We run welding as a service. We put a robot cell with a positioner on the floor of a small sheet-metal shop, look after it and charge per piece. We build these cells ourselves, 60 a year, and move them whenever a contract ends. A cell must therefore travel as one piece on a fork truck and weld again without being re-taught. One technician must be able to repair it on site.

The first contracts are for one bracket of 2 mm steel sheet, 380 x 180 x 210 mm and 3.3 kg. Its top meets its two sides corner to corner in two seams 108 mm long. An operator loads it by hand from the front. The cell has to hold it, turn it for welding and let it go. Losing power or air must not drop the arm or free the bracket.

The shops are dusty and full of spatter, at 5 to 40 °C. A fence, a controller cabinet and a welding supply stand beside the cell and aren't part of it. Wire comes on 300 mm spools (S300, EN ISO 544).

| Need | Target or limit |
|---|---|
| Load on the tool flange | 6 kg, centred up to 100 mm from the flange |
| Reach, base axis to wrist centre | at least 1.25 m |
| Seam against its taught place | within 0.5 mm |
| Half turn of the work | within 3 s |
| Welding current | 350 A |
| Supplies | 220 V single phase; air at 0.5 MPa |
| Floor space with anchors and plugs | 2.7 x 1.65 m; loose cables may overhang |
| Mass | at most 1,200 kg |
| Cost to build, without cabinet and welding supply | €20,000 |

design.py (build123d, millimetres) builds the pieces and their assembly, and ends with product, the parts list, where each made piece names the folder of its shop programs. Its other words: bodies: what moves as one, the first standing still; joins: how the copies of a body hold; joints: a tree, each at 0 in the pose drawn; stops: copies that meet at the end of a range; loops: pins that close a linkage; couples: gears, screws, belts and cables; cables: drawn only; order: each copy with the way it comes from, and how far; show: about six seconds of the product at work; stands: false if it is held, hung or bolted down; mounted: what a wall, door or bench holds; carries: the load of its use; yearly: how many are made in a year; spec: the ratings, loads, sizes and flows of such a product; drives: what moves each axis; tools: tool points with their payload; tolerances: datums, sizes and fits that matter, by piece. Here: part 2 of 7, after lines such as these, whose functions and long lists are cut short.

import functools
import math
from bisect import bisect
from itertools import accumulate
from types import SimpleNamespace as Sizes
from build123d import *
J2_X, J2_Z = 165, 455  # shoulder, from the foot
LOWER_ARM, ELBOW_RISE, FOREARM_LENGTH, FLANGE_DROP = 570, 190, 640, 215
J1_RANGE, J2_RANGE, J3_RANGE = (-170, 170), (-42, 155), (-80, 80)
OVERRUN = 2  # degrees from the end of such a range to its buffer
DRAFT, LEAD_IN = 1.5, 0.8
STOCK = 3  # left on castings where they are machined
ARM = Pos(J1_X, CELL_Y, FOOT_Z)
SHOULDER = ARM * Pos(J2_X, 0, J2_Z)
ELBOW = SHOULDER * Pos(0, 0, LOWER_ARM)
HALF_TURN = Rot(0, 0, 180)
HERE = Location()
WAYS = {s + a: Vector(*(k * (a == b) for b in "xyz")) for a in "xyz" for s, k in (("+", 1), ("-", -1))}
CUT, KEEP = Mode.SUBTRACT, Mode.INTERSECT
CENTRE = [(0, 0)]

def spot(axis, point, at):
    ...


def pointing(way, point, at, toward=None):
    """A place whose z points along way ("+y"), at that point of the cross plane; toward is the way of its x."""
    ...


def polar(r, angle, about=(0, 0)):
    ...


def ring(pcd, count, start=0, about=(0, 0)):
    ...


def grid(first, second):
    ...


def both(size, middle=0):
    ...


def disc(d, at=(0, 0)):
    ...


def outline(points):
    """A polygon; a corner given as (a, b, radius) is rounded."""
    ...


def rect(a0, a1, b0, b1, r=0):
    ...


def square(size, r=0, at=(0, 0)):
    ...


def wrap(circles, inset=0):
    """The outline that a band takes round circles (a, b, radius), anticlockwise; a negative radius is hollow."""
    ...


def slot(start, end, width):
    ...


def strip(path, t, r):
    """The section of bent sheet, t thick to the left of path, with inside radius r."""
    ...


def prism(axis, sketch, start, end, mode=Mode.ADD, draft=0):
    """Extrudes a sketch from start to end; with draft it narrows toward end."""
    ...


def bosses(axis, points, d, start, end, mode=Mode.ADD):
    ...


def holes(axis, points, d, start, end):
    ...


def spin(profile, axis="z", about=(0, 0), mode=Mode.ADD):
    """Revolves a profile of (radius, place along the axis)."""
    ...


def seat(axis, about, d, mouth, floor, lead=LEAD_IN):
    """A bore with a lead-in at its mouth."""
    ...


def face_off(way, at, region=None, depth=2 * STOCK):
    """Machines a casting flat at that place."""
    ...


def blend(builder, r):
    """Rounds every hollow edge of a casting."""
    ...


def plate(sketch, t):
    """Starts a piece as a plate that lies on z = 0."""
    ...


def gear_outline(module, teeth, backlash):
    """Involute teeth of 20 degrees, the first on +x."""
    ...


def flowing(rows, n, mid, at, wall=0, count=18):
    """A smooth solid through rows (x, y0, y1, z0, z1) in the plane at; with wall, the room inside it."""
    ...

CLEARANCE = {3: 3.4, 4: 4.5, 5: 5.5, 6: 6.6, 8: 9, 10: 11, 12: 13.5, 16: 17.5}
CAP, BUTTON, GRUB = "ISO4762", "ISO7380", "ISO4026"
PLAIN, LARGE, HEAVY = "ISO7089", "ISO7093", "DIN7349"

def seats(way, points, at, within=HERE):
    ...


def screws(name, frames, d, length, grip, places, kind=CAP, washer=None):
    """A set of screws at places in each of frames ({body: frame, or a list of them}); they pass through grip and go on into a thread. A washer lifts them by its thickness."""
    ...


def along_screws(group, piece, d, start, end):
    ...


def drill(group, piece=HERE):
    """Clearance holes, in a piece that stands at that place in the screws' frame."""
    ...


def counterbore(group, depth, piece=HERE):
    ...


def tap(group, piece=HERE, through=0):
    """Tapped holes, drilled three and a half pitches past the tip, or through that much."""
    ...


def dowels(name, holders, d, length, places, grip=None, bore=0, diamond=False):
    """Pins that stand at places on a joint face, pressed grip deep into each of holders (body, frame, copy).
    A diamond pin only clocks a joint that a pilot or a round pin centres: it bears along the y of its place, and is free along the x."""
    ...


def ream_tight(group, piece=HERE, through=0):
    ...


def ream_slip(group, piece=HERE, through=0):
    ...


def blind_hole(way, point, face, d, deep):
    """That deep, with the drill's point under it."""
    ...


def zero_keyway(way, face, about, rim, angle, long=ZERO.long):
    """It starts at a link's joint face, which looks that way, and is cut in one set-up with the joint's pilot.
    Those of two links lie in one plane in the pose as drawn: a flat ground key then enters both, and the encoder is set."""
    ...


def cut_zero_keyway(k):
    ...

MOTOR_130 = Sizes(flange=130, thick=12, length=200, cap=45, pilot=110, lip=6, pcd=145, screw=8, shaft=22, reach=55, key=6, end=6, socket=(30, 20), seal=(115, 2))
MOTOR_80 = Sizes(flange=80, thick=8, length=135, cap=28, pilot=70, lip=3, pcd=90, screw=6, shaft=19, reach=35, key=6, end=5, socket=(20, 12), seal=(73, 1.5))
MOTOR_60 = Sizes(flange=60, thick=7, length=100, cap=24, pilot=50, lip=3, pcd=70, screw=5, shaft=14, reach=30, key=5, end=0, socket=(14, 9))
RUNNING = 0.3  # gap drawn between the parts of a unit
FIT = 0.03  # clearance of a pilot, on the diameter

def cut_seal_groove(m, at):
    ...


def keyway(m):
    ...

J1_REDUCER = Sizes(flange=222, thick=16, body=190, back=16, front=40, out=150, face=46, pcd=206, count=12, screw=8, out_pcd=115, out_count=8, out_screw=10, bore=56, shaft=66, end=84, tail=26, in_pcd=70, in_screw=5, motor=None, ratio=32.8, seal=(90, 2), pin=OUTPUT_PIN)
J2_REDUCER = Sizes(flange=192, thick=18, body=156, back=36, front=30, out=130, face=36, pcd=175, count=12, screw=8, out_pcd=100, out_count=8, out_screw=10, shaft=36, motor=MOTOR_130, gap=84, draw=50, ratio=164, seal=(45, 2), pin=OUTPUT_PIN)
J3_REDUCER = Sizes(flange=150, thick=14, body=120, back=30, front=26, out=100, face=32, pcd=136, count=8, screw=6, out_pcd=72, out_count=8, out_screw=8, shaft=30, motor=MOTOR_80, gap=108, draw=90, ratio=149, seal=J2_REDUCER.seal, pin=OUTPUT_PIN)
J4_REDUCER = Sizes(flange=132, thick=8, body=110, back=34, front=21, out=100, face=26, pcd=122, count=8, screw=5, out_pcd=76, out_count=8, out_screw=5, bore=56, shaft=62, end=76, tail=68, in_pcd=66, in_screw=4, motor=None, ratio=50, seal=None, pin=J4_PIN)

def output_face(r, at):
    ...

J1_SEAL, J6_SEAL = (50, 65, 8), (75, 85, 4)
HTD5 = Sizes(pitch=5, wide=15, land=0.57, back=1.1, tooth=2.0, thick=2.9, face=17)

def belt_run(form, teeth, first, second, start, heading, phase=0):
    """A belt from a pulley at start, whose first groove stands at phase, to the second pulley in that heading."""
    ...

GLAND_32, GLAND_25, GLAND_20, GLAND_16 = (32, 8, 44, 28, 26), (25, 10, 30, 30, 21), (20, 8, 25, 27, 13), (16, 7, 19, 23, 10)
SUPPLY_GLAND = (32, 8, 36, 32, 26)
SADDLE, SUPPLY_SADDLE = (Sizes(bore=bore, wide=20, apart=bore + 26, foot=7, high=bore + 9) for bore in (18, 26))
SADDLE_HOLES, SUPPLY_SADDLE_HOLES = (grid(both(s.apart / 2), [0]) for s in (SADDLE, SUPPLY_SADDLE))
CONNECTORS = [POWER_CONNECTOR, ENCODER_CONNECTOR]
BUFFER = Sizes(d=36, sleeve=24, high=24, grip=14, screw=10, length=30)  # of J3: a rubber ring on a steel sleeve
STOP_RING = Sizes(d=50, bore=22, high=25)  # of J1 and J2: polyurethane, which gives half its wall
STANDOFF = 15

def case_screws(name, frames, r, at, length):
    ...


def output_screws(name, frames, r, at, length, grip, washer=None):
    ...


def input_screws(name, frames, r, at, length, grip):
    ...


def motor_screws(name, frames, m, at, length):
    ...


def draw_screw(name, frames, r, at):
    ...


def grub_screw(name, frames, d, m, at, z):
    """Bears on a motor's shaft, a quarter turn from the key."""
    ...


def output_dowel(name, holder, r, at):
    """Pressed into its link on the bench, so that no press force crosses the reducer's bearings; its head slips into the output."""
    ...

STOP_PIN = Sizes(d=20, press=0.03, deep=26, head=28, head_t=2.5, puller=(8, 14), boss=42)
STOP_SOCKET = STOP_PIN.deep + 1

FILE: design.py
def stop_lug(buffer, d, turn, about, root, thick):
    """The lug that a buffer d across meets OVERRUN beyond that turn, clockwise about a joint. It starts at the radius root, and is thick at (root, tip)."""
    tip, side = math.hypot(*buffer) + d / 3, math.copysign(1, turn)
    angle = math.degrees(math.atan2(buffer[1], buffer[0])) - turn - side * OVERRUN
    return outline([(*polar(d / 2 + behind, angle - 90 * side, polar(r, angle, about)), 4) for r, behind in ((root, 0), (tip, 0), (tip, thick[1]), (root, thick[0]))])


def rim_points(circles, inset, fractions):
    rim = wrap(circles, inset).wire()
    return [(round(p.X), round(p.Y)) for p in (rim.position_at(f) for f in fractions)]


# ---------------------------------------------------------------- J1: foot and turret, in the frame ARM
FOOT = Sizes(plate=370, thick=22, drum=326, top=163, wall=9, deck=(102, 118), box=(-250, 100, 158), window=(76, 58), window_z=80)
J1_SEAT, J1_BORE_TOP, DECK_Z, RING_D, RING_TOP = 166, 188, 230, 356, 198
PINION_ROOM = Sizes(d=46, floor=189)
J1_AT = pointing("-z", (0, 0), J1_SEAT)
J1_FACE = J1_SEAT - J1_REDUCER.face
J1_GEARS = Sizes(module=1.5, wheel=120, pinion=24, wide=15, backlash=0.1, web=8, hub=3, hub_d=98, recess=150, bearing=135)
J1_MOTOR_XY = polar(J1_GEARS.module * (J1_GEARS.wheel + J1_GEARS.pinion) / 2, J1_GEARS.bearing)
J1_MOTOR_AT = pointing("-z", J1_MOTOR_XY, DECK_Z)
J1_ROTOR_AT = J1_MOTOR_AT * Rot(0, 0, 180 / J1_GEARS.pinion)
J1_PINION = Sizes(start=5, hub=32, long=34, wide=17, grub=13)  # along the motor's shaft
CENTRE_GEAR_AT = Pos(0, 0, J1_SEAT + J1_REDUCER.tail - J1_GEARS.hub)
J1_SLEEVE = Sizes(out=50, play=FIT, bore=42, mouth=3, flange=72, thick=5, low=98)  # mouth: the radius on which the leads run in
J1_SLEEVE_SEAT = Sizes(pad=74, faced=76, lead=1.5)
J1_SLEEVE_SEAL = Sizes(size=(47, 2), wide=2.65, z=-7)  # in a groove of the sleeve; it closes the top of the grease room
J1_SEAL_Z = FOOT.deck[0] + 6
J1_DRAIN = Sizes(sump=86, floor=J1_FACE - 2, r=40.5, z=110, d=8.5, well=4, mouth=160)  # old grease leaves from over the seal, through the foot's deck
FRONT_RIB = Sizes(y=-13, wide=18, reach=221, top=308)
J1_STOP = Sizes(r=222, seat=166, roof=20, low=169, flank=20)  # a nose under the turret's front rib meets a ring on the foot's rear
J1_STOP_HEADING = math.degrees(math.asin(FRONT_RIB.y / J1_STOP.r))
J1_STOP_XY = polar(J1_STOP.r, 180 + J1_STOP_HEADING)
J1_STOP_AT = pointing("+z", J1_STOP_XY, J1_STOP.seat)
FOOT_ZERO, TURRET_ZERO = zero_keyway("+z", FOOT.top, (0, 0), FOOT.drum / 2 - 4, 90), zero_keyway("-z", J1_SEAT, (0, 0), RING_D / 2 - 1, 90)
FOOT_RIB = Sizes(reach=176, wide=22, top=150)
COVER = Sizes(wall=4, low=305, tall=385, rear=-135, side=-160, ear=8, gland=(84, -130), lead=(-60, 268), lead_x=-141, branch=(14, 12), saddle=(50, 266), saddle_y=-164)
PLATE_AT = Plane((FOOT.box[0], 0, FOOT.window_z), x_dir=(0, -1, 0), z_dir=(-1, 0, 0)).location
PLATE_T, PLATE_GLAND = 4, (-50, -40)
SOCKETS_AT = [PLATE_AT * Pos(c.x, 0, PLATE_T) * HALF_TURN for c in CONNECTORS]
BOARD = Sizes(wide=48, long=70, thick=1.6, at=(-50, 19), holes=grid(both(20), both(31)), pegs=[(12, 23.25), (0, -23.25)])
BOARD_AT = PLATE_AT * Pos(*BOARD.at, -STANDOFF) * Rot(0, 180, 0)
STANDOFF_POINTS = [(BOARD.at[0] + x, BOARD.at[1] + y) for x, y in BOARD.holes]
RATING = Sizes(wide=72, high=60, t=1.5, at=(-196, 88), y=-101)
RATING_AT = pointing("-y", RATING.at, RATING.y)
RATING_PAD = rect(*both(RATING.wide / 2 + 4, RATING.at[0]), RATING.at[1] - RATING.high / 2 - 4, RATING.at[1] + RATING.high / 2 + 8, 4.5)
SPOOL = Sizes(x=5, y=243, z=550, d=325, wide=116, bar=60, t=10, foot=98)
SPOOL_AT = pointing("+y", (SPOOL.x, SPOOL.z), SPOOL.y)
SPOOL_HUB = Sizes(d=50, seat=10, long=103, pin=(9, 44.5), spindle=24, nut=12, pitch=3)  # for a spool S300 of EN ISO 544: 103 wide, bore 50.5, driving hole 44.5 off its axis
SPOOL_NUT_Z = SPOOL_HUB.seat + SPOOL_HUB.long
CONDUIT = Sizes(d=26, long=26, bore=4)
CONDUIT_AT = SPOOL_AT * Rot(0, 0, 187) * Pos(SPOOL.d / 2, 0, SPOOL.wide / 2) * Rot(0, 0, 30) * Rot(0, 90, 0)  # the wire leaves along its z
TURRET_SADDLE_AT = pointing("-y", COVER.saddle, COVER.saddle_y) * Rot(0, 0, -25)
LOOM_SADDLE_X, LOOM_SADDLE_Y = -108, (2, -58)  # under the foot's deck, where the two looms start to twist
LOOM_SADDLES_AT = [pointing("-z", (LOOM_SADDLE_X, y), FOOT.deck[0]) * Rot(0, 0, 90) for y in LOOM_SADDLE_Y]
SUPPLY_WAY = (-PLATE_GLAND[0], FOOT.window_z + PLATE_GLAND[1])  # y and z of welding lead, control cable and gas hose, from their gland to their saddle
SUPPLY_SADDLE_X, SUPPLY_SADDLE_Z = -150, SUPPLY_WAY[1] + SUPPLY_SADDLE.high / 2  # on two posts under the foot's deck
SUPPLY_SADDLE_AT = pointing("-z", (SUPPLY_SADDLE_X, SUPPLY_WAY[0]), SUPPLY_SADDLE_Z) * Rot(0, 0, 90)
J1_MOTOR_SEAT = square(MOTOR_80.flange + 8, 10, J1_MOTOR_XY)

FOOT_BOLTS = screws("Foot bolt", {"frame": ARM}, 16, 40, FOOT.thick - 1, seats("+z", grid(both(150), both(150)), FOOT.thick - 1))
FOOT_SIDE_BOLTS = screws("Foot side bolt", {"frame": ARM}, 10, 35, FOOT.thick - 1, seats("+z", grid(both(60), both(170)), FOOT.thick - 1))
FOOT_DOWELS = dowels("Foot dowel", [("frame", ARM, "Pedestal top-1")], 10, 30, seats("+z", [(115, 165), (-115, -165)], 0))
J1_DOWEL = output_dowel("J1 dowel", ("frame", ARM, "Foot-1"), J1_REDUCER, J1_AT)
J1_CASE_SCREWS = case_screws("J1 case screw", {"turret": ARM}, J1_REDUCER, J1_AT, 30)
J1_OUTPUT_SCREWS = output_screws("J1 output screw", {"frame": ARM}, J1_REDUCER, J1_AT, 35, 16)
J1_GEAR_SCREWS = input_screws("Centre gear screw", {"J1 input": ARM}, J1_REDUCER, J1_AT, 16, J1_GEARS.web)
J1_MOTOR_SCREWS = motor_screws("J1 motor screw", {"turret": ARM}, MOTOR_80, J1_MOTOR_AT, 16)
J1_GRUB = grub_screw("J1 pinion set screw", {"J1 rotor": ARM}, 5, MOTOR_80, J1_ROTOR_AT, J1_PINION.grub)
J1_SLEEVE_SCREWS = screws("J1 sleeve screw", {"turret": ARM}, 4, 12, J1_SLEEVE.thick, seats("+z", ring(61, 3), DECK_Z + J1_SLEEVE.thick))
COVER_EARS = [(-143, -15), (-143, 70), (-9, 62), (-25, -168)]
COVER_SCREWS = screws("Turret cover screw", {"turret": ARM}, 5, 16, COVER.ear, seats("+z", COVER_EARS, DECK_Z + COVER.ear))
COVER_BLANKS = screws("Cover blanking screw", {"turret": ARM}, 5, 8, 0, seats("+z", grid((-116, -84), [-22]), COVER.low))  # in the holes for the user's brackets
PLATE_SCREWS = screws("Connector plate screw", {"frame": ARM}, 5, 12, PLATE_T, seats("+z", grid(both(86), (-66, 0, 66)), PLATE_T, PLATE_AT))
SOCKET_SCREWS, ENCODER_SOCKET_SCREWS = (screws(name, {"frame": ARM}, c.screw, 10, c.flange, seats("+z", c.holes, c.flange, at), BUTTON) for name, c, at in zip(("Socket screw", "Encoder socket screw"), CONNECTORS, SOCKETS_AT))
RATING_SCREWS = screws("Rating plate screw", {"frame": ARM}, 3, 6, RATING.t, seats("+z", grid(both(RATING.wide / 2 - 5), both(RATING.high / 2 - 5)), RATING.t, RATING_AT), BUTTON)
STANDOFF_SCREWS = screws("Standoff screw", {"frame": ARM}, 3, 10, PLATE_T, seats("+z", STANDOFF_POINTS, PLATE_T, PLATE_AT), BUTTON)
EARTH_AT, EARTH_LUG_T = PLATE_AT * pointing("-z", (27, -52), 0), 2  # on the plate's inside
EARTH_SCREW = screws("Earth stud", {"frame": ARM}, 4, 6, EARTH_LUG_T, seats("+z", CENTRE, EARTH_LUG_T, EARTH_AT))
BOARD_SCREWS = screws("Board screw", {"frame": ARM}, 3, 6, BOARD.thick, seats("+z", BOARD.holes, BOARD.thick, BOARD_AT), BUTTON)
SPOOL_FOOT_SCREWS = screws("Spool bracket screw", {"turret": ARM}, 8, 20, SPOOL.t, seats("+z", grid(both(14, SPOOL.x + 12), [122]), DECK_Z + SPOOL.t))
SPOOL_SCREW = screws("Spool hub screw", {"turret": ARM}, 12, 35, SPOOL.t, seats("-z", CENTRE, -SPOOL.t, SPOOL_AT))
TURRET_SADDLE_SCREWS = screws("Turret saddle screw", {"turret": ARM}, 5, 16, SADDLE.foot, seats("+z", SADDLE_HOLES, SADDLE.foot, TURRET_SADDLE_AT))
LOOM_SADDLE_SCREWS = screws("Loom saddle screw", {"frame": ARM}, 5, 16, SADDLE.foot, [s for at in LOOM_SADDLES_AT for s in seats("+z", SADDLE_HOLES, SADDLE.foot, at)])
SUPPLY_SADDLE_SCREWS = screws("Supply saddle screw", {"frame": ARM}, 5, 16, SUPPLY_SADDLE.foot, seats("+z", SUPPLY_SADDLE_HOLES, SUPPLY_SADDLE.foot, SUPPLY_SADDLE_AT))

# ---------------------------------------------------------------- J2 and J3
ARM_FACE = -90  # y of both reducers' outputs, and of the lower arm's inner side
PILOT = 4
J2_SEAT, J3_SEAT = ARM_FACE + J2_REDUCER.face, ARM_FACE + J3_REDUCER.face
J2_XZ = (J2_X, J2_Z)
J2_AT = pointing("-y", J2_XZ, J2_SEAT)  # in ARM
J2_MOTOR_AT = J2_AT * Pos(0, 0, -J2_REDUCER.gap) * Rot(0, 0, 90)
J2_MOTOR_Y, J3_MOTOR_Y = J2_SEAT + J2_REDUCER.gap, J3_SEAT + J3_REDUCER.gap
J3_AT = pointing("-y", (0, 0), J3_SEAT)  # in ELBOW
J3_MOTOR_AT = J3_AT * Pos(0, 0, -J3_REDUCER.gap) * Rot(0, 0, 90)
HUB_FLOOR = 16
ARM_SADDLE_Y, ARM_SADDLE_Z = ARM_FACE - 91, (180, 394)
ARM_SADDLES_AT = [pointing("-y", (0, z), ARM_SADDLE_Y) for z in ARM_SADDLE_Z]  # in SHOULDER
# On the lower arm's inner side two stop rings end J2, and two buffers J3: those at its two lugs forward, the others backward
ARM_LUG_X, ARM_LUG_Z = 74, (134, 432)
J2_STOPS = [(0, 128), (62, ARM_LUG_Z[0])]  # from J2
J3_BUFFERS = [(-30, -94), (ARM_LUG_X, ARM_LUG_Z[1] - LOWER_ARM)]  # from J3
ARM_BUFFERS = [(x, z + LOWER_ARM) for x, z in J3_BUFFERS]
J2_STOPS_AT, ARM_BUFFERS_AT = (seats("+y", points, ARM_FACE + PILOT) for points in (J2_STOPS, ARM_BUFFERS))
STOP_Y = -78  # how far the lugs of turret and elbow reach toward the arm
# Each grease room has an inlet at one end and an outlet at the other.
TURRET_PLUGS = screws("Turret grease plug", {"turret": ARM}, 10, 10, 0, [pointing("+z", (22, 62), DECK_Z), pointing("+z", (J2_X, 8), J2_Z + 70)], GRUB)
FOOT_PLUG = screws("Foot grease plug", {"frame": ARM}, 10, 10, 0, seats("+y", [(0, J1_DRAIN.z)], J1_DRAIN.mouth), GRUB)
ARM_PLUGS = screws("Arm grease plug", {"lower arm": SHOULDER}, 10, 10, 0, seats("-y", grid([0], (0, LOWER_ARM)), ARM_FACE - HUB_FLOOR - 2), GRUB)

J2_CASE_SCREWS = case_screws("J2 case screw", {"turret": ARM}, J2_REDUCER, J2_AT, 35)
J2_MOTOR_SCREWS = motor_screws("J2 motor screw", {"turret": ARM}, MOTOR_130, J2_MOTOR_AT, 25)
J2_DRAW_SCREW = draw_screw("J2 draw screw", {"J2 rotor": ARM}, J2_REDUCER, J2_AT)
J2_OUTPUT_SCREWS = output_screws("J2 output screw", {"lower arm": ARM}, J2_REDUCER, J2_AT, 35, HUB_FLOOR)
J3_CASE_SCREWS = case_screws("J3 case screw", {"elbow": ELBOW}, J3_REDUCER, J3_AT, 25)
J3_MOTOR_SCREWS = motor_screws("J3 motor screw", {"elbow": ELBOW}, MOTOR_80, J3_MOTOR_AT, 20)
J3_DRAW_SCREW = draw_screw("J3 draw screw", {"J3 rotor": ELBOW}, J3_REDUCER, J3_AT)
J3_OUTPUT_SCREWS = output_screws("J3 output screw", {"lower arm": ELBOW}, J3_REDUCER, J3_AT, 30, HUB_FLOOR)
ARM_SADDLE_SCREWS = screws("Arm saddle screw", {"lower arm": SHOULDER}, 5, 16, SADDLE.foot, [s for at in ARM_SADDLES_AT for s in seats("+z", SADDLE_HOLES, SADDLE.foot, at)])
ARM_BUFFER_SCREWS = screws("Arm buffer screw", {"lower arm": SHOULDER}, BUFFER.screw, BUFFER.length, BUFFER.grip, [at * Pos(0, 0, BUFFER.grip) for at in ARM_BUFFERS_AT])
J2_DOWEL = output_dowel("J2 dowel", ("lower arm", ARM, "Lower arm-1"), J2_REDUCER, J2_AT)
J3_DOWEL = output_dowel("J3 dowel", ("lower arm", ELBOW, "Lower arm-1"), J3_REDUCER, J3_AT)


@functools.cache
def foot_body():
    rear, half, high = FOOT.box
    top = J1_STOP.seat + STOCK  # rim and stop boss are cast level, and the casting lies on both while its underside is faced
    with BuildPart() as foot:
        prism("z", square(FOOT.plate, 28), -STOCK, FOOT.thick, draft=DRAFT)
        prism("z", disc(FOOT.drum), -STOCK, top, draft=DRAFT)
        prism("z", rect(rear - 5, -100, *both(half), 10), -STOCK, high, draft=1)
        prism("z", rect(*both(RATING.wide / 2 + 3, RATING.at[0]), RATING.y - 5, 0, 3), -STOCK, RATING.at[1] + RATING.high / 2 + 3, draft=DRAFT)
        prism("z", disc(FOOT.drum - 3 * FOOT.wall), top + 1, FOOT.deck[1], CUT, DRAFT)  # well for the reducer
        prism("z", disc(J1_REDUCER.out + 26), FOOT.deck[1] - 1, J1_FACE + PILOT + STOCK, draft=5)
        blend(foot, 3)
        for angle in range(45, 360, 90):
            prism("z", Rot(0, 0, angle) * rect(FOOT.drum / 2 - FOOT.wall - 4, FOOT_RIB.reach, *both(FOOT_RIB.wide / 2), 6), FOOT.thick - 1, FOOT_RIB.top, draft=DRAFT)
        prism("z", disc(STOP_RING.d, J1_STOP_XY), high - 1, top, draft=5)
        prism("z", rect(*both(12), FOOT.drum / 2 - 22, FOOT.drum / 2 - 7, 4), FOOT.deck[1] - 1, top, draft=DRAFT)  # pad behind the zero keyway
    return foot.part


@functools.cache
def foot_room():
    rear, half, high = FOOT.box
    with BuildPart() as room:
        prism("z", disc(FOOT.drum - 2 * FOOT.wall), -STOCK, FOOT.deck[0], draft=DRAFT)
        prism("z", rect(rear + 15, -120, *both(half - FOOT.wall), 8), -STOCK, FOOT.deck[0] - 6, draft=DRAFT)
        prism("z", rect(rear + 15.5, -FOOT.drum / 2 + 1, *both(half - FOOT.wall - 0.5), 8), 0, high - J1_STOP.roof, draft=DRAFT)
        prism("x", rect(*both(FOOT.window[0]), *both(FOOT.window[1], FOOT.window_z), 6), rear + 25, rear - 8)
        bosses("z", CENTRE, J1_REDUCER.bore - 6, FOOT.deck[0] - 1, J1_FACE + PILOT + STOCK)
        for y in both(SUPPLY_SADDLE.apart / 2, SUPPLY_WAY[0]):
            prism("z", disc(20, (SUPPLY_SADDLE_X, y)), FOOT.deck[0] + 1, SUPPLY_SADDLE_Z, CUT, 2)
    return room.part


@functools.cache
def foot_casting():
    return foot_body() - foot_room()


def make_foot():
    with BuildPart() as foot:
        add(foot_casting())
        face_off("-z", 0)
        face_off("-x", FOOT.box[0], depth=10)
        face_off("+z", FOOT.top, disc(FOOT.drum), 10)
        face_off("+z", J1_FACE + PILOT, disc(J1_REDUCER.out + 40))
        seat("z", (0, 0), J1_REDUCER.out, J1_FACE + PILOT, J1_FACE)
        holes("z", CENTRE, J1_DRAIN.sump, J1_DRAIN.floor, J1_FACE)
        seat("z", (0, 0), J1_SEAL[1] - 0.1, J1_DRAIN.floor, J1_SEAL_Z)
        holes("z", [(0, J1_DRAIN.r)], J1_DRAIN.well, J1_DRAIN.z, J1_DRAIN.floor)
        blind_hole("+y", (0, J1_DRAIN.z), J1_DRAIN.mouth, J1_DRAIN.d, J1_DRAIN.mouth - J1_DRAIN.r + 0.55 * J1_DRAIN.well)
        tap(FOOT_PLUG, through=28)
        cut_seal_groove(J1_REDUCER, output_face(J1_REDUCER, J1_AT))
        face_off("+z", J1_STOP.seat, disc(STOP_RING.d + 2, J1_STOP_XY))
        seat("z", J1_STOP_XY, STOP_PIN.d, J1_STOP.seat, FOOT.box[2] - J1_STOP.roof - 1, 0.4)
        ream_tight(J1_DOWEL)
        ream_slip(FOOT_DOWELS, through=FOOT.thick)
        cut_zero_keyway(FOOT_ZERO)
        holes("z", CENTRE, J1_REDUCER.bore, FOOT.deck[0] - 1, J1_SEAL_Z)
        for bolts in (FOOT_BOLTS, FOOT_SIDE_BOLTS, J1_OUTPUT_SCREWS):
            drill(bolts)
            counterbore(bolts, 4)
        face_off("-y", RATING.y, RATING_PAD)
        for group in (PLATE_SCREWS, RATING_SCREWS, LOOM_SADDLE_SCREWS, SUPPLY_SADDLE_SCREWS):
            tap(group)
    return foot.part


def make_rating_plate():
    with BuildPart() as sign:
        plate(rect(*both(RATING.wide / 2), *both(RATING.high / 2), 3), RATING.t)
        drill(RATING_SCREWS, RATING_AT)
    return sign.part


def make_connector_plate():
    with BuildPart() as sheet:
        plate(rect(*both(95), *both(75), 6), PLATE_T)
        for c in CONNECTORS:
            prism("z", rect(*both(c.opening[0] / 2, c.x), *both(c.opening[1] / 2), 1), 0, PLATE_T, CUT)
        holes("z", [PLATE_GLAND], SUPPLY_GLAND[0], 0, PLATE_T)
        drill(PLATE_SCREWS, PLATE_AT)
        drill(STANDOFF_SCREWS, PLATE_AT)
        tap(SOCKET_SCREWS, PLATE_AT, PLATE_T)
        tap(ENCODER_SOCKET_SCREWS, PLATE_AT, PLATE_T)
        tap(EARTH_SCREW, PLATE_AT, PLATE_T)
    return sheet.part


def make_earth_lug():
    with BuildPart() as lug:
        plate(disc(9) + rect(0, 15, *both(2.5)), EARTH_LUG_T)
        drill(EARTH_SCREW, EARTH_AT)
    return lug.part


def make_battery_board():
    with BuildPart() as board:
        plate(rect(*both(BOARD.wide / 2), *both(BOARD.long / 2)), BOARD.thick)
        holes("z", BOARD.holes, 3.2, 0, BOARD.thick)
        holes("z", BOARD.pegs, 2.6, 0, BOARD.thick)  # of the AA cell's holder
    return board.part


# The neck's rows: height, rear, front, and its two sides in y
NECK_ROWS = [(204, 44, 168, -78, 62), (245, 50, 192, -62, 42), (300, 56, 222, -53, 31), (370, 68, 246, -50, 26), (450, 76, 256, -49, 25)]
NECK_PLANE = Plane((0, 0, 0), x_dir=(0, 0, 1), z_dir=(0, 1, 0))
NECK_WALL, J2_BOSS = 9, 200
GATE_FLAT = 3  # where a runner is milled off a round rim
NECK_LEDGE = Sizes(x=(125, 218), y=-55, z=(288, 310))
J2_BOSS_ZERO = zero_keyway("-y", J2_SEAT, J2_XZ, J2_BOSS / 2, 0)


def stop_nose():
    """Each flank meets the J1 ring OVERRUN beyond an end of the range."""
    s = J1_STOP
    touch = polar(STOP_RING.d / 2, -90 - s.flank, polar(s.r, 180 - J1_RANGE[1] - OVERRUN))
    (x0, y0), (x1, y1) = (polar(along, -s.flank, touch) for along in (-45, 11))
    return Rot(0, 0, J1_STOP_HEADING) * outline([(x0, -y0), (x1, -y1, 3), (x1, y1, 3), (x0, y0)])


@functools.cache
def turret_body():
    low, side = RING_TOP, COVER.side - 17
    with BuildPart() as turret:
        spin([(0, J1_SEAT - STOCK), (RING_D / 2 - 1, J1_SEAT - STOCK), (RING_D / 2, low), (RING_D / 2 - 6, low + 5), (150, DECK_Z - 5), (0, DECK_Z - 5)])
        prism("z", outline([(46, 143, 20), (-153, 143, 42), (-153, side, 90), (134, side, 48), (134, -66, 10), (46, -66, 0)]), low, DECK_Z, draft=4)  # deck under the cover
        prism("z", square(MOTOR_80.flange + 4, 10, J1_MOTOR_XY), DECK_Z, DECK_Z + STOCK, draft=5)
        prism("z", disc(J1_SLEEVE_SEAT.pad), DECK_Z, DECK_Z + STOCK, draft=5)
        prism("z", rect(150, FRONT_RIB.reach, *both(FRONT_RIB.wide / 2, FRONT_RIB.y), 5), low, FRONT_RIB.top, draft=DRAFT)
        prism("z", stop_nose(), low, J1_STOP.low, draft=DRAFT)
    return turret.part


@functools.cache
def turret_neck():
    with BuildPart() as neck:
        add(flowing(NECK_ROWS, (4.5, 4.5), -12, NECK_PLANE))
        spin([(0, J2_SEAT - STOCK), (J2_BOSS / 2, J2_SEAT - STOCK), (J2_BOSS / 2, -18), (J2_BOSS / 2 - 6, -12), (0, -12)], "y", J2_XZ)
        prism("y", square(MOTOR_130.flange + 10, 14, J2_XZ), -14, J2_MOTOR_Y + STOCK)
        blend(neck, 2)
    return neck.part


@functools.cache
def turret_stops():
    """An ear behind the J2 boss, and a lug on the neck with a ledge that runs on to the front rib."""
    with BuildPart() as stops:
        prism("y", stop_lug(J2_STOPS[0], STOP_RING.d, J2_RANGE[0], J2_XZ, 66, (45, 24)), STOP_Y, -24)
        prism("y", stop_lug(J2_STOPS[1], STOP_RING.d, J2_RANGE[1], J2_XZ, 131, (40, 40)), STOP_Y, -40)
        holes("y", [J2_XZ], J2_BOSS + 5, STOP_Y, J2_SEAT - STOCK)
        prism("z", rect(*NECK_LEDGE.x, NECK_LEDGE.y, FRONT_RIB.y, 8), *NECK_LEDGE.z)
    return stops.part


@functools.cache
def turret_room():
    with BuildPart() as room:
        spin([(0, J1_SEAT - STOCK), (J1_REDUCER.body / 2 - STOCK, J1_SEAT - STOCK), (J1_REDUCER.body / 2 - STOCK, 183), (97, 187), (97, 214, 4), (0, 214)])  # gear room
        spin([(120, J1_SEAT - STOCK), (168, J1_SEAT - STOCK), (167, RING_TOP - 3), (146, DECK_Z - 14, 3), (121, DECK_Z - 14, 4)])
        prism("z", disc(106, J1_MOTOR_XY) - disc(J1_REDUCER.body + 12), 182, DECK_Z, CUT)  # boss under the motor
        for angle, half in ((J1_STOP_HEADING, 40), (90, 12)):  # pads behind the stop nose and the zero keyway
            prism("z", Rot(0, 0, angle) * rect(155, 175, *both(half), 5), J1_SEAT - STOCK, DECK_Z, CUT)
    return room.part


@functools.cache
def neck_room():
    with BuildPart() as room:
        add(flowing(NECK_ROWS, (4.5, 4.5), -12, NECK_PLANE, NECK_WALL))
        prism("y", rect(0, 300, DECK_Z + 6, J2_Z - 25), -100, 100, KEEP)
        spin([(0, -70), (102, -70), (102, -28), (86, -10), (64, -10), (64, 5), (82, 5), (82, 50), (0, 50)], "y", J2_XZ, CUT)  # walls round reducer and motor
        prism("y", rect(105, 165, 252, 322, 18), 0, 60)  # the core leaves by this window
        spin([(0, J2_SEAT - STOCK), (J2_REDUCER.body / 2 - STOCK, J2_SEAT - STOCK), (J2_REDUCER.body / 2 - STOCK, -19), (MOTOR_130.pilot / 2 - 5, -19), (MOTOR_130.pilot / 2 - 5, J2_MOTOR_Y + STOCK), (0, J2_MOTOR_Y + STOCK)], "y", J2_XZ)
    return room.part


@functools.cache
def turret_casting():
    return turret_body() + turret_neck() + turret_stops() - turret_room() - neck_room()


def make_turret():
    with BuildPart() as turret:
        add(turret_casting())
        face_off("-z", J1_SEAT)
        face_off("-x", GATE_FLAT - RING_D / 2, rect(*both(40), 0, RING_TOP + 10))
        seat("z", (0, 0), J1_REDUCER.body, J1_SEAT, J1_BORE_TOP)
        face_off("+z", DECK_Z, disc(J1_SLEEVE_SEAT.faced))
        seat("z", (0, 0), J1_SLEEVE.out, DECK_Z, 210, J1_SLEEVE_SEAT.lead)
        face_off("+z", DECK_Z, J1_MOTOR_SEAT, STOCK)
        seat("z", J1_MOTOR_XY, MOTOR_80.pilot, DECK_Z, DECK_Z - PILOT)
        holes("z", [J1_MOTOR_XY], PINION_ROOM.d, PINION_ROOM.floor, DECK_Z)
        face_off("-y", J2_SEAT, disc(J2_BOSS + 0.4, J2_XZ), STOCK)
        face_off("+y", J2_MOTOR_Y, square(MOTOR_130.flange + 14, 14, J2_XZ), STOCK)
        seat("y", J2_XZ, J2_REDUCER.body, J2_SEAT, J2_SEAT + J2_REDUCER.back + 1)
        seat("y", J2_XZ, MOTOR_130.pilot, J2_MOTOR_Y, J2_SEAT)
        cut_seal_groove(MOTOR_80, J1_MOTOR_AT)
        cut_seal_groove(MOTOR_130, J2_MOTOR_AT)
        for group in (J1_CASE_SCREWS, J1_MOTOR_SCREWS, J1_SLEEVE_SCREWS, COVER_SCREWS, J2_CASE_SCREWS, J2_MOTOR_SCREWS):
            tap(group)
        tap(SPOOL_FOOT_SCREWS, through=17)
        tap(TURRET_PLUGS, through=24)
        cut_zero_keyway(TURRET_ZERO)
        cut_zero_keyway(J2_BOSS_ZERO)
    return turret.part


def cover_blocks(inset):
    rear, side, low = COVER.rear + inset, COVER.side + inset, DECK_Z - STOCK
    prism("z", outline([(44 - inset, 44 - inset, 22 - inset), (rear, 44 - inset, 14 - inset), (rear, side, 74 - inset), (44 - inset, side)]), low, COVER.low - 1.5 * inset, draft=2)
    prism("z", outline([(124 - inset, -80 - inset, 14 - inset), (0, -80 - inset), (0, side), (124 - inset, side, 36 - inset)]), low, COVER.low - 1.5 * inset, draft=2)
    prism("z", rect(rear + 1, -17 - inset, -8 + inset, 135 - inset, 20 - inset), low, COVER.tall - inset, draft=2)


@functools.cache
def turret_cover_body():
    low = DECK_Z - STOCK
    with BuildPart() as cover:
        cover_blocks(0)
        fillet(cover.edges().group_by(Axis.Z)[-1], 8)
        for ear in COVER_EARS:
            prism("z", disc(24, ear), low, DECK_Z + COVER.ear, draft=3)
        prism("z", rect(COVER.lead_x - 4, COVER.rear + 5, *both(24, COVER.lead[0]), 3), low, 292, draft=DRAFT)
        prism("z", rect(*both(34, COVER.saddle[0]), COVER.saddle_y - 4, COVER.side + 5, 3), low, 296, draft=DRAFT)
    return cover.part


@functools.cache
def turret_cover_casting():
    with BuildPart() as room:
        cover_blocks(COVER.wall)
    return turret_cover_body() - room.part


def make_turret_cover():
    with BuildPart() as cover:
        add(turret_cover_casting())
        face_off("-z", DECK_Z)
        face_off("-x", COVER.lead_x, rect(*both(26, COVER.lead[0]), DECK_Z, 300))
        face_off("-y", COVER.saddle_y, rect(*both(36, COVER.saddle[0]), DECK_Z, 300))
        holes("z", [COVER.gland], GLAND_32[0], COVER.low - 10, COVER.low)
        holes("z", [COVER.branch], GLAND_25[0], COVER.low - 10, COVER.low)
        holes("x", [COVER.lead], GLAND_25[0], COVER.lead_x, COVER.rear + 14)
        drill(COVER_SCREWS)
        tap(TURRET_SADDLE_SCREWS, through=12)
        tap(COVER_BLANKS, through=1.5 * COVER.wall)
    return cover.part


def make_centre_gear():
    g, r = J1_GEARS, J1_REDUCER
    with BuildPart() as gear:
        prism("z", gear_outline(g.module, g.wheel, g.backlash), g.hub, g.hub + g.wide)
        bosses("z", CENTRE, g.hub_d, 0, g.hub)
        seat("z", (0, 0), r.end, 0, g.hub)
        holes("z", CENTRE, r.bore, 0, g.hub + g.wide)
        holes("z", CENTRE, g.recess, g.hub + g.web, g.hub + g.wide)
        drill(J1_GEAR_SCREWS, CENTRE_GEAR_AT)
    return gear.part

def make_j1_pinion():
    g, p = J1_GEARS, J1_PINION
    with BuildPart() as pinion:
        bosses("z", CENTRE, p.hub, p.start, p.start + p.long)
        prism("z", gear_outline(g.module, g.pinion, g.backlash), p.start + p.long - p.wide, p.start + p.long)
        seat("z", (0, 0), MOTOR_80.shaft + FIT, p.start, p.start + p.long)
        prism("z", keyway(MOTOR_80), p.start, p.start + p.long, CUT)
        holes("y", [(0, p.grub)], J1_GRUB.d, 0, p.hub / 2)
    return pinion.part


def sleeve_body(s, long, group, at):
    tube = (s.out - s.play) / 2
    spin([(s.bore / 2, -long, s.mouth), (s.out / 2 - 0.8, -long), (tube, 1.5 - long), (tube, 0), (s.flange / 2, 0), (s.flange / 2, s.thick), (s.bore / 2 + 2, s.thick), (s.bore / 2, s.thick - 2)])
    drill(group, at)


def make_j1_sleeve():
    """Steel centre tube. Its seat is bored and faced in one set-up with the reducer's; it is ground all along, and hardened where the lip seal runs."""
    groove = J1_SLEEVE_SEAL
    with BuildPart() as sleeve:
        sleeve_body(J1_SLEEVE, DECK_Z - J1_SLEEVE.low, J1_SLEEVE_SCREWS, Pos(0, 0, DECK_Z))
        prism("z", disc(J1_SLEEVE.flange) - disc(groove.size[0]), *both(groove.wide / 2, groove.z), CUT)
    return sleeve.part


def make_spool_bracket():
    with BuildPart() as bracket:
        prism("x", strip([(SPOOL.foot, DECK_Z), (SPOOL.y, DECK_Z), (SPOOL.y, SPOOL.z + SPOOL.d / 2)], SPOOL.t, 2 * SPOOL.t), SPOOL.x - 18, SPOOL.x - 18 + SPOOL.bar)
        drill(SPOOL_FOOT_SCREWS)
        drill(SPOOL_SCREW)
    return bracket.part


def make_spool_spindle():
    with BuildPart() as spindle:
        spin([(0, 0), (20, 0), (20, 3), (38, 3), (38, 6), (SPOOL_HUB.spindle / 2, 6), (SPOOL_HUB.spindle / 2, SPOOL_HUB.long), (0, SPOOL_HUB.long)])
        holes("z", CENTRE, SPOOL_SCREW.d, 0, 30)
    return spindle.part


def make_spool_hub():
    """Turns on the spindle against the brake inside it."""
    h, low = SPOOL_HUB, 6 + RUNNING
    with BuildPart() as hub:
        bosses("z", CENTRE, 76, low, h.seat)
        prism("z", slot((0, 0), (0, h.pin[1]), 2 * h.pin[0]), low, h.seat)
        bosses("z", CENTRE, h.d, h.seat, SPOOL_NUT_Z + h.nut)
        bosses("z", [(0, h.pin[1])], h.pin[0], h.seat, h.seat + 14)
        holes("z", CENTRE, h.spindle + RUNNING, low, h.long + RUNNING)
    return hub.part


def make_spool_nut():
    """Comes off by hand for a new spool."""
    h = SPOOL_HUB
    with BuildPart() as nut:
        plate(disc(76) - disc(h.d), h.nut)
        holes("z", ring(84, 6), 18, h.nut / 3, h.nut)
    return nut.part


def make_conduit_fitting():
    with BuildPart() as fitting:
        bosses("z", CENTRE, CONDUIT.d - 12, -8, 8)
        bosses("z", CENTRE, CONDUIT.d, 8, CONDUIT.long)
        holes("z", CENTRE, CONDUIT.bore, -8, CONDUIT.long)
    return fitting.part


def make_spool_cover():
    """An open drum; the spool goes in from the side."""
    r = SPOOL.d / 2
    with BuildPart() as cover:
        spin([(20, 0), (r, 0, 5), (r, SPOOL.wide, 1), (r - 3, SPOOL.wide, 1), (r - 3, 3, 2), (20, 3)])
        with Locations(SPOOL_AT.inverse() * CONDUIT_AT):
            Cylinder(CONDUIT.d / 2 - 6, CONDUIT.long, mode=CUT)
    return cover.part


# The lower arm's rows: height above J2, half its width, thickness
LOWER_ARM_ROWS = [(-50, 60, 29), (0, 86, 42), (60, 81, 70), (120, 69, 87), (200, 65, 90), (380, 63, 89), (440, 62, 87), (500, 64, 76), (570, 67, 44), (610, 48, 21)]
LOWER_ARM_PLANE = Plane((0, ARM_FACE, 0), x_dir=(0, 0, 1), z_dir=(0, -1, 0))
LOWER_ARM_MID, LOWER_ARM_WALL = 14, 7
LOWER_ARM_HUBS = [(0, 186, 33, J2_REDUCER), (LOWER_ARM, 146, 26, J3_REDUCER)]  # height, across, thickness
SCOOPS = [[(0, 0, 72), (26, 102, 16), (-26, 102, 16)], [(0, LOWER_ARM, 54), (-24, 430, 16), (24, 430, 16)]]
ARM_DRAINS = grid(both(20), (107, 430))  # in the scoops; the casting is screwed down through them
ARM_ZEROS = [zero_keyway("+y", ARM_FACE + PILOT, (0, z), across / 2 - 0.5, angle) for (z, across, _, _), angle in zip(LOWER_ARM_HUBS, (0, 180))]
ARM_LUG_ENDS = (ARM_FACE + PILOT + STOCK, ARM_FACE - 28)


def lower_arm_loft(wall=0, first=0, last=None):
    return flowing([(z, -half, half, 0, thick) for z, half, thick in LOWER_ARM_ROWS[first:last]], (4.5, 6), LOWER_ARM_MID, LOWER_ARM_PLANE, wall, 24)


@functools.cache
def stop_bosses():
    """Round the sockets of the J2 stop pins; they reach into the arm's hollow."""
    with BuildPart() as sockets:
        for point, end in grid(J2_STOPS, ARM_LUG_ENDS):
            prism("y", disc(STOP_PIN.boss, point), ARM_FACE - LOWER_ARM_MID, end, draft=3)
    return sockets.part


@functools.cache
def lower_arm_body():
    parting = ARM_FACE - LOWER_ARM_MID
    with BuildPart() as fittings:
        for z, across, thick, _ in LOWER_ARM_HUBS:
            spin([(0, ARM_FACE + PILOT + STOCK), (across / 2 - 1, ARM_FACE + PILOT + STOCK), (across / 2, parting), (across / 2 - 1, ARM_FACE - thick, 5), (0, ARM_FACE - thick)], "y", (0, z))
        for z in ARM_LUG_Z:  # stop lugs
            for end in ARM_LUG_ENDS:
                prism("y", rect(56, ARM_LUG_X + 14, *both(14, z), 4), parting, end, draft=3)
        prism("y", disc(BUFFER.sleeve + 8, ARM_BUFFERS[0]), ARM_FACE - 4, ARM_FACE + PILOT + STOCK, draft=5)
        for z in ARM_SADDLE_Z:
            prism("y", rect(*both(32), *both(12, z), 5), ARM_FACE - 84, ARM_SADDLE_Y - 2, draft=5)
    return lower_arm_loft() + fittings.part + stop_bosses()


@functools.cache
def lower_arm_scoops():
    with BuildPart() as scoops:
        for scoop in SCOOPS:
            prism("y", wrap(scoop), ARM_FACE - HUB_FLOOR - 2, ARM_FACE - 115, draft=DRAFT)
    return scoops.part


@functools.cache
def lower_arm_room():
    with BuildPart() as length:
        prism("x", rect(-300, 0, 92, 462), -100, 100)
    return (lower_arm_loft(LOWER_ARM_WALL + 0.5, 2, 8) & length.part) + lower_arm_scoops() - stop_bosses()


@functools.cache
def lower_arm_casting():
    return lower_arm_body() - lower_arm_room()


def make_lower_arm():
    with BuildPart() as arm:
        add(lower_arm_casting())
        face_off("+y", ARM_FACE + PILOT)
        face_off("-y", ARM_SADDLE_Y)
        face_off("-z", GATE_FLAT - LOWER_ARM_HUBS[0][1] / 2)
        for (z, _, _, reducer), group, dowel, frame in zip(LOWER_ARM_HUBS, (J2_OUTPUT_SCREWS, J3_OUTPUT_SCREWS), (J2_DOWEL, J3_DOWEL), (Pos(J2_X, 0, J2_Z), Pos(0, 0, -LOWER_ARM))):
            seat("y", (0, z), reducer.out, ARM_FACE + PILOT, ARM_FACE)
            cut_seal_groove(reducer, pointing("-y", (0, z), ARM_FACE))
            ream_tight(dowel, frame)
            drill(group, frame)
            counterbore(group, 4, frame)
        tap(ARM_SADDLE_SCREWS, through=12)
        tap(ARM_BUFFER_SCREWS, through=22)
        tap(ARM_PLUGS, through=HUB_FLOOR + 2)
        for point in J2_STOPS:
            seat("y", point, STOP_PIN.d, ARM_FACE + PILOT, ARM_FACE + PILOT - STOP_SOCKET, 0.4)
        for k in ARM_ZEROS:
            cut_zero_keyway(k)
        holes("y", ARM_DRAINS, 9, ARM_FACE, ARM_FACE - HUB_FLOOR)
    return arm.part


# ---------------------------------------------------------------- elbow with the J4 drive, in the frame ELBOW
J4_YZ = (0, ELBOW_RISE)
HOUSING = Sizes(rear=5, front=125, nose=160, side=-85, wall=7, bulkhead=(43, 50), pads=42, lobe=52, boss=154, ring=172)
J4_SEAT, J4_BELT_X = 105, 22.5
J4_AT = pointing("+x", J4_YZ, J4_SEAT)
J4_HEADING = -28
J4_BELT = belt_run(HTD5, 106, 56, 35, J4_YZ, J4_HEADING)
J4_MOTOR_AT = pointing("-x", J4_BELT.end, HOUSING.pads) * Rot(0, 0, 90 - J4_HEADING)  # its +y points to the forearm's axis
J4_ROTOR_AT = pointing("-x", J4_BELT.end, HOUSING.pads) * Rot(0, 0, -J4_BELT.phase)
J4_PULLEY_Z, J4_PULLEY_HUB = HOUSING.pads - J4_BELT_X, 6
J4_WEB = J4_SEAT - J4_REDUCER.tail - J4_BELT_X
J4_PLATE_T, J4_PLATE_SLOTS = 5, [(-44, 44), (44, 44), (0, 62)]
PAD = Sizes(cast=14, faced=16)  # round pads under the plates that slide to tension a belt
J4_PADS = [tuple((J4_MOTOR_AT * Pos(*point)).position)[1:] for point in J4_PLATE_SLOTS]
HOUSING_SIDE = [(*J4_BELT.end, HOUSING.lobe), (8, 195, 97), (HOUSING.side + 35, 253, 35), (HOUSING.side + 15, 97, 15)]
REAR_PLATE_AT = pointing("+x", (0, 0), 0)
REAR_POINTS = rim_points(HOUSING_SIDE, 7, (0.065, 0.25, 0.39, 0.51, 0.63, 0.745, 0.895))
REAR_GLAND = (68, 96)
J4_SLEEVE = Sizes(out=54, play=0.1, bore=50, mouth=0, flange=72, thick=4, long=142)
J4_SLEEVE_AT = pointing("-x", J4_YZ, 0)
SIDE_GLANDS = [((66, 116), GLAND_32), ((62, 250), GLAND_16)]
HOSE_ELBOW_AT = pointing("-y", SIDE_GLANDS[0][0], HOUSING.side + 2) * Rot(0, 0, 68)
SMALL_GLAND_AT = pointing("-y", SIDE_GLANDS[1][0], HOUSING.side + 2)
SHELF = Sizes(z=129, rear=-170, half=45, t=6, low=86, screws=grid(both(30), [100]))
# The feeder is live. It stands on an insulating plate, and its screws pass bracket and plate in insulating bushes
FEEDER_PAD_T = 6
FEEDER_BUSH = Sizes(screw=6, d=10, long=SHELF.t + FEEDER_PAD_T - 0.5, collar=18, t=4)  # 6 N m on the screw: its washer presses the collar with 36 MPa
FEEDER = Sizes(x=(-166, -50), y=(-34, 26), low=SHELF.z + FEEDER_PAD_T, top=252, holes=grid((-152, -64), (-22, 14)), motor=(-100, 212), pilot=30, saddle=(-108, -4), socket=(-70, 143))
GAS_VALVE = Sizes(x=(-90, -56), z=(140, 168), out=56)  # on the feeder's +y side
J4_PLUGS_AT = seats("+y", grid([76], both(5.5, 121)), -25)  # a finger reaches them when the rear plate is off
ELBOW_SADDLE_AT = pointing("-z", FEEDER.saddle, SHELF.z - SHELF.t)
J4_WEB_T, J4_BACK_FACE = 13, 92  # of the forearm, on the reducer's output
ELBOW_ZEROS = [zero_keyway("-y", J3_SEAT, (0, 0), HOUSING.boss / 2, 180), zero_keyway("+x", HOUSING.front, J4_YZ, 83, 180)]
ELBOW_WEB = Sizes(x=(92, 101), rim=109, sides=[(40, 10), (150, 74), (150, 96), (40, 96)], pocket=[(60, 34, 5), (128, 73, 4), (60, 92, 5)])
BARREL_SPOT = Sizes(d=12, deep=1)  # spot faces under the blanking screws


def on_barrel(x, angle, along=0):
    """A spot face in the housing's drafted side, whose z points out at that angle; along: on from the round, down the flat toward the lobe."""
    *centre, r = HOUSING_SIDE[1]
    point = polar(along, angle - 90, polar(r - BARREL_SPOT.deep - (x - 2 * HOUSING.wall) * math.tan(math.radians(1)), angle, centre))
    return Plane(spot("x", point, x), x_dir=WAYS["+x"], z_dir=spot("x", polar(1, angle), 0)).location


J4_CASE_SCREWS = case_screws("J4 case screw", {"elbow": ELBOW}, J4_REDUCER, J4_AT, 16)
J4_OUTPUT_SCREWS = output_screws("J4 output screw", {"forearm": ELBOW}, J4_REDUCER, J4_AT, 25, J4_WEB_T, HEAVY)
J4_DOWEL = output_dowel("J4 dowel", ("forearm", ELBOW, "Forearm-1"), J4_REDUCER, J4_AT)
J4_PULLEY_SCREWS = input_screws("J4 pulley screw", {"J4 input": ELBOW}, J4_REDUCER, J4_AT, 30, J4_WEB + HTD5.face / 2)
J4_MOTOR_SCREWS = motor_screws("J4 motor screw", {"elbow": ELBOW}, MOTOR_60, J4_MOTOR_AT, 12)
J4_GRUB = grub_screw("J4 pulley set screw", {"J4 rotor": ELBOW}, 4, MOTOR_60, J4_ROTOR_AT, J4_PULLEY_Z - HTD5.face / 2 - 1 - J4_PULLEY_HUB / 2)
J4_PLATE_SCREWS = screws("J4 motor plate screw", {"elbow": ELBOW}, 5, 12, J4_PLATE_T, seats("+z", J4_PLATE_SLOTS, J4_PLATE_T, J4_MOTOR_AT))
REAR_SCREWS = screws("Rear plate screw", {"elbow": ELBOW}, 4, 12, HOUSING.rear, seats("-x", REAR_POINTS, 0))
J4_SLEEVE_SCREWS = screws("J4 sleeve screw", {"elbow": ELBOW}, 3, 8, J4_SLEEVE.thick, seats("+z", ring(63, 3), J4_SLEEVE.thick, J4_SLEEVE_AT))
SHELF_SCREWS = screws("Feeder bracket screw", {"elbow": ELBOW}, 6, 20, SHELF.t + HOUSING.rear, seats("-x", SHELF.screws, -SHELF.t))
FEEDER_BUSHES_AT = seats("-z", FEEDER.holes, SHELF.z - SHELF.t)
FEEDER_SCREWS = screws("Feeder screw", {"elbow": ELBOW}, FEEDER_BUSH.screw, 30, FEEDER_BUSH.t + SHELF.t + FEEDER_PAD_T, [at * Pos(0, 0, FEEDER_BUSH.t) for at in FEEDER_BUSHES_AT], washer=HEAVY)
FEEDER_MOTOR_HOLES = grid(both(29, FEEDER.motor[0]), both(29, FEEDER.motor[1]))
FEEDER_MOTOR_SCREWS = screws("Feeder motor screw", {"elbow": ELBOW}, 5, 40, 30, seats("+y", FEEDER_MOTOR_HOLES, FEEDER.y[1] + 30))
ELBOW_SADDLE_SCREWS = screws("Elbow saddle screw", {"elbow": ELBOW}, 5, 12, SADDLE.foot, seats("+z", SADDLE_HOLES, SADDLE.foot, ELBOW_SADDLE_AT))
ELBOW_BLANKS = screws("Elbow blanking screw", {"elbow": ELBOW}, 6, 8, 0, [on_barrel(62, 81), on_barrel(62, 66), on_barrel(104, 40.7, 57)])  # in the holes for the user's brackets
ELBOW_PLUG = screws("Elbow grease plug", {"elbow": ELBOW}, 10, 10, 0, seats("-z", [(0, 30)], -48), GRUB)


@functools.cache
def elbow_barrel():
    start = HOUSING.rear - STOCK
    with BuildPart() as barrel:
        prism("x", wrap(HOUSING_SIDE), start, HOUSING.front - 1, draft=1)
        chamfer(barrel.edges().group_by(Axis.X)[-1], 6)
        spin([(0, 100), (83, 100), (82.4, HOUSING.front + STOCK), (0, HOUSING.front + STOCK)], "x", J4_YZ)
        spin([(0, 100), (HOUSING.lobe - 2.5, 100), (HOUSING.lobe - 4, HOUSING.nose, 12), (0, HOUSING.nose)], "x", J4_BELT.end)
    return barrel.part


@functools.cache
def elbow_neck():
    top = 96
    with BuildPart() as neck:
        spin([(0, J3_SEAT - STOCK), (HOUSING.boss / 2, J3_SEAT - STOCK), (HOUSING.boss / 2, -22), (62, -12), (62, 14, 6), (0, 14)], "y")
        prism("y", square(MOTOR_80.flange + 16, 12), 0, J3_MOTOR_Y + STOCK)
        prism("y", outline([(-10, -46), (58, -50, 24), (120, 36, 20), (120, top), (14, top), (14, 60)]), -50, J3_MOTOR_Y - 4)
        prism("y", outline([(76, -4), (84, -40), (140, -40), (140, 90), (56, 90), (56, 62)]), -38, J3_MOTOR_Y - 16, CUT)  # pocket between the two front ribs
        prism("y", rect(54, 90, -60, 70), 14, J3_MOTOR_Y - 16, CUT)
        prism("x", outline(ELBOW_WEB.sides), ELBOW_WEB.x[0], ELBOW_WEB.rim)  # web to the motor's lobe
        prism("x", outline(ELBOW_WEB.pocket), ELBOW_WEB.x[1], ELBOW_WEB.rim, CUT)
    return neck.part


@functools.cache
def elbow_stops():
    """An ear behind the J3 boss and a lug under the barrel's front."""
    with BuildPart() as stops:
        prism("y", stop_lug(J3_BUFFERS[0], BUFFER.d, -J3_RANGE[0], (0, 0), 48, (38, 20)), STOP_Y, -32)
        prism("y", stop_lug(J3_BUFFERS[1], BUFFER.d, -J3_RANGE[1], (0, 0), 116, (40, 20)), STOP_Y, -42)
        holes("y", CENTRE, HOUSING.boss + 6, STOP_Y, J3_SEAT - STOCK)
    return stops.part


@functools.cache
def elbow_room():
    start, wall = HOUSING.rear - STOCK, HOUSING.wall
    with BuildPart() as room:
        prism("x", wrap(HOUSING_SIDE, wall), start, HOUSING.front - wall - 3, draft=1)
        prism("x", rect(56, 200, 60, 300), *HOUSING.bulkhead, CUT)
        bosses("x", J4_PADS, PAD.cast, HOUSING.pads - STOCK, HOUSING.bulkhead[0], CUT)
        bosses("x", [J4_YZ], 152, J4_SEAT - 17, HOUSING.front, CUT)  # boss of the reducer
        bosses("x", REAR_POINTS, 15, start, 24, CUT)
        prism("x", rect(*both(40), 60, SHELF.screws[0][1] + 9, 8), start, 26, CUT)
        for (x, z), gland in SIDE_GLANDS:
            bosses("y", [(x, z)], gland[0] + 12, HOUSING.side, HOUSING.side + 13, CUT)
        bosses("x", [J4_BELT.end], 84, HOUSING.bulkhead[0] - 1, HOUSING.nose - 10)
        bosses("x", [J4_YZ], J4_REDUCER.body - 2 * STOCK, 60, HOUSING.front + STOCK)
    return room.part


@functools.cache
def elbow_casting():
    with BuildPart() as bore:
        spin([(0, J3_SEAT - STOCK), (J3_REDUCER.body / 2 - STOCK, J3_SEAT - STOCK), (J3_REDUCER.body / 2 - STOCK, -29), (44, -29), (44, -4), (32, 20), (32, J3_MOTOR_Y + STOCK), (0, J3_MOTOR_Y + STOCK)], "y")
    return elbow_barrel() + elbow_neck() + elbow_stops() - elbow_room() - bore.part


def make_elbow():
    with BuildPart() as elbow:
        add(elbow_casting())
        face_off("-x", HOUSING.rear, wrap(HOUSING_SIDE, -1), STOCK)
        face_off("+x", HOUSING.front, disc(HOUSING.ring, J4_YZ))
        holes("x", [J4_YZ], J4_REDUCER.flange + 6, J4_SEAT, HOUSING.front)
        seat("x", J4_YZ, J4_REDUCER.body, J4_SEAT, J4_SEAT - 18)
        face_off("-y", J3_SEAT, disc(HOUSING.boss + 2), STOCK)
        face_off("+y", J3_MOTOR_Y, square(MOTOR_80.flange + 18, 12), STOCK)
        seat("y", (0, 0), J3_REDUCER.body, J3_SEAT, J3_SEAT + J3_REDUCER.back + 1)
        seat("y", (0, 0), MOTOR_80.pilot, J3_MOTOR_Y, 0)
        cut_seal_groove(MOTOR_80, J3_MOTOR_AT)
        holes("x", J4_PADS, PAD.faced, HOUSING.pads - STOCK, HOUSING.pads)
        for point, gland in SIDE_GLANDS:
            holes("y", [point], gland[0], HOUSING.side, HOUSING.side + 16)
            holes("y", [point], gland[2] + 8, HOUSING.side - 1, HOUSING.side + 2)
        for group in (J3_CASE_SCREWS, J3_MOTOR_SCREWS, J4_CASE_SCREWS, REAR_SCREWS, SHELF_SCREWS):
            tap(group)
        tap(J4_PLATE_SCREWS, through=8)
        tap(ELBOW_PLUG, through=20)
        tap(ELBOW_BLANKS, through=HOUSING.wall + 1)
        along_screws(ELBOW_BLANKS, HERE, BARREL_SPOT.d, -STOCK, 0)
        for k in ELBOW_ZEROS:
            cut_zero_keyway(k)
    return elbow.part


def make_j4_motor_plate():
    with BuildPart() as holder:
        plate(outline([(-32, -31, 12), (32, -31, 12), (54, 34, 8), (54, 56, 8), (14, 72, 8), (-14, 72, 8), (-54, 56, 8), (-54, 34, 8)]), J4_PLATE_T)
        seat("z", (0, 0), MOTOR_60.pilot, 0, J4_PLATE_T)
        for x, y in J4_PLATE_SLOTS:
            prism("z", slot((x, y - 2), (x, y + 2), CLEARANCE[5]), 0, J4_PLATE_T, CUT)
        tap(J4_MOTOR_SCREWS, J4_MOTOR_AT, J4_PLATE_T)
    return holder.part


def make_rear_plate():
    with BuildPart() as lid:
        plate(wrap(HOUSING_SIDE, 0.5), HOUSING.rear)
        holes("z", [J4_YZ], J4_SLEEVE.out + 0.2, 0, HOUSING.rear)
        holes("z", [REAR_GLAND], GLAND_25[0], 0, HOUSING.rear)
        drill(REAR_SCREWS, REAR_PLATE_AT)
        drill(SHELF_SCREWS, REAR_PLATE_AT)
        tap(J4_SLEEVE_SCREWS, REAR_PLATE_AT, HOUSING.rear)
    return lid.part


def make_j4_sleeve():
    with BuildPart() as sleeve:
        sleeve_body(J4_SLEEVE, J4_SLEEVE.long, J4_SLEEVE_SCREWS, J4_SLEEVE_AT)
    return sleeve.part


def make_feeder_bracket():
    with BuildPart() as bracket:
        prism("y", strip([(0, SHELF.low), (0, SHELF.z), (SHELF.rear, SHELF.z)], SHELF.t, SHELF.t), *both(SHELF.half))
        drill(SHELF_SCREWS)
        holes("z", FEEDER.holes, FEEDER_BUSH.d + 0.5, SHELF.z - SHELF.t, SHELF.z)
        tap(ELBOW_SADDLE_SCREWS, through=SHELF.t)
    return bracket.part


FEEDER_PAD_AT = Pos(0, 0, SHELF.z)
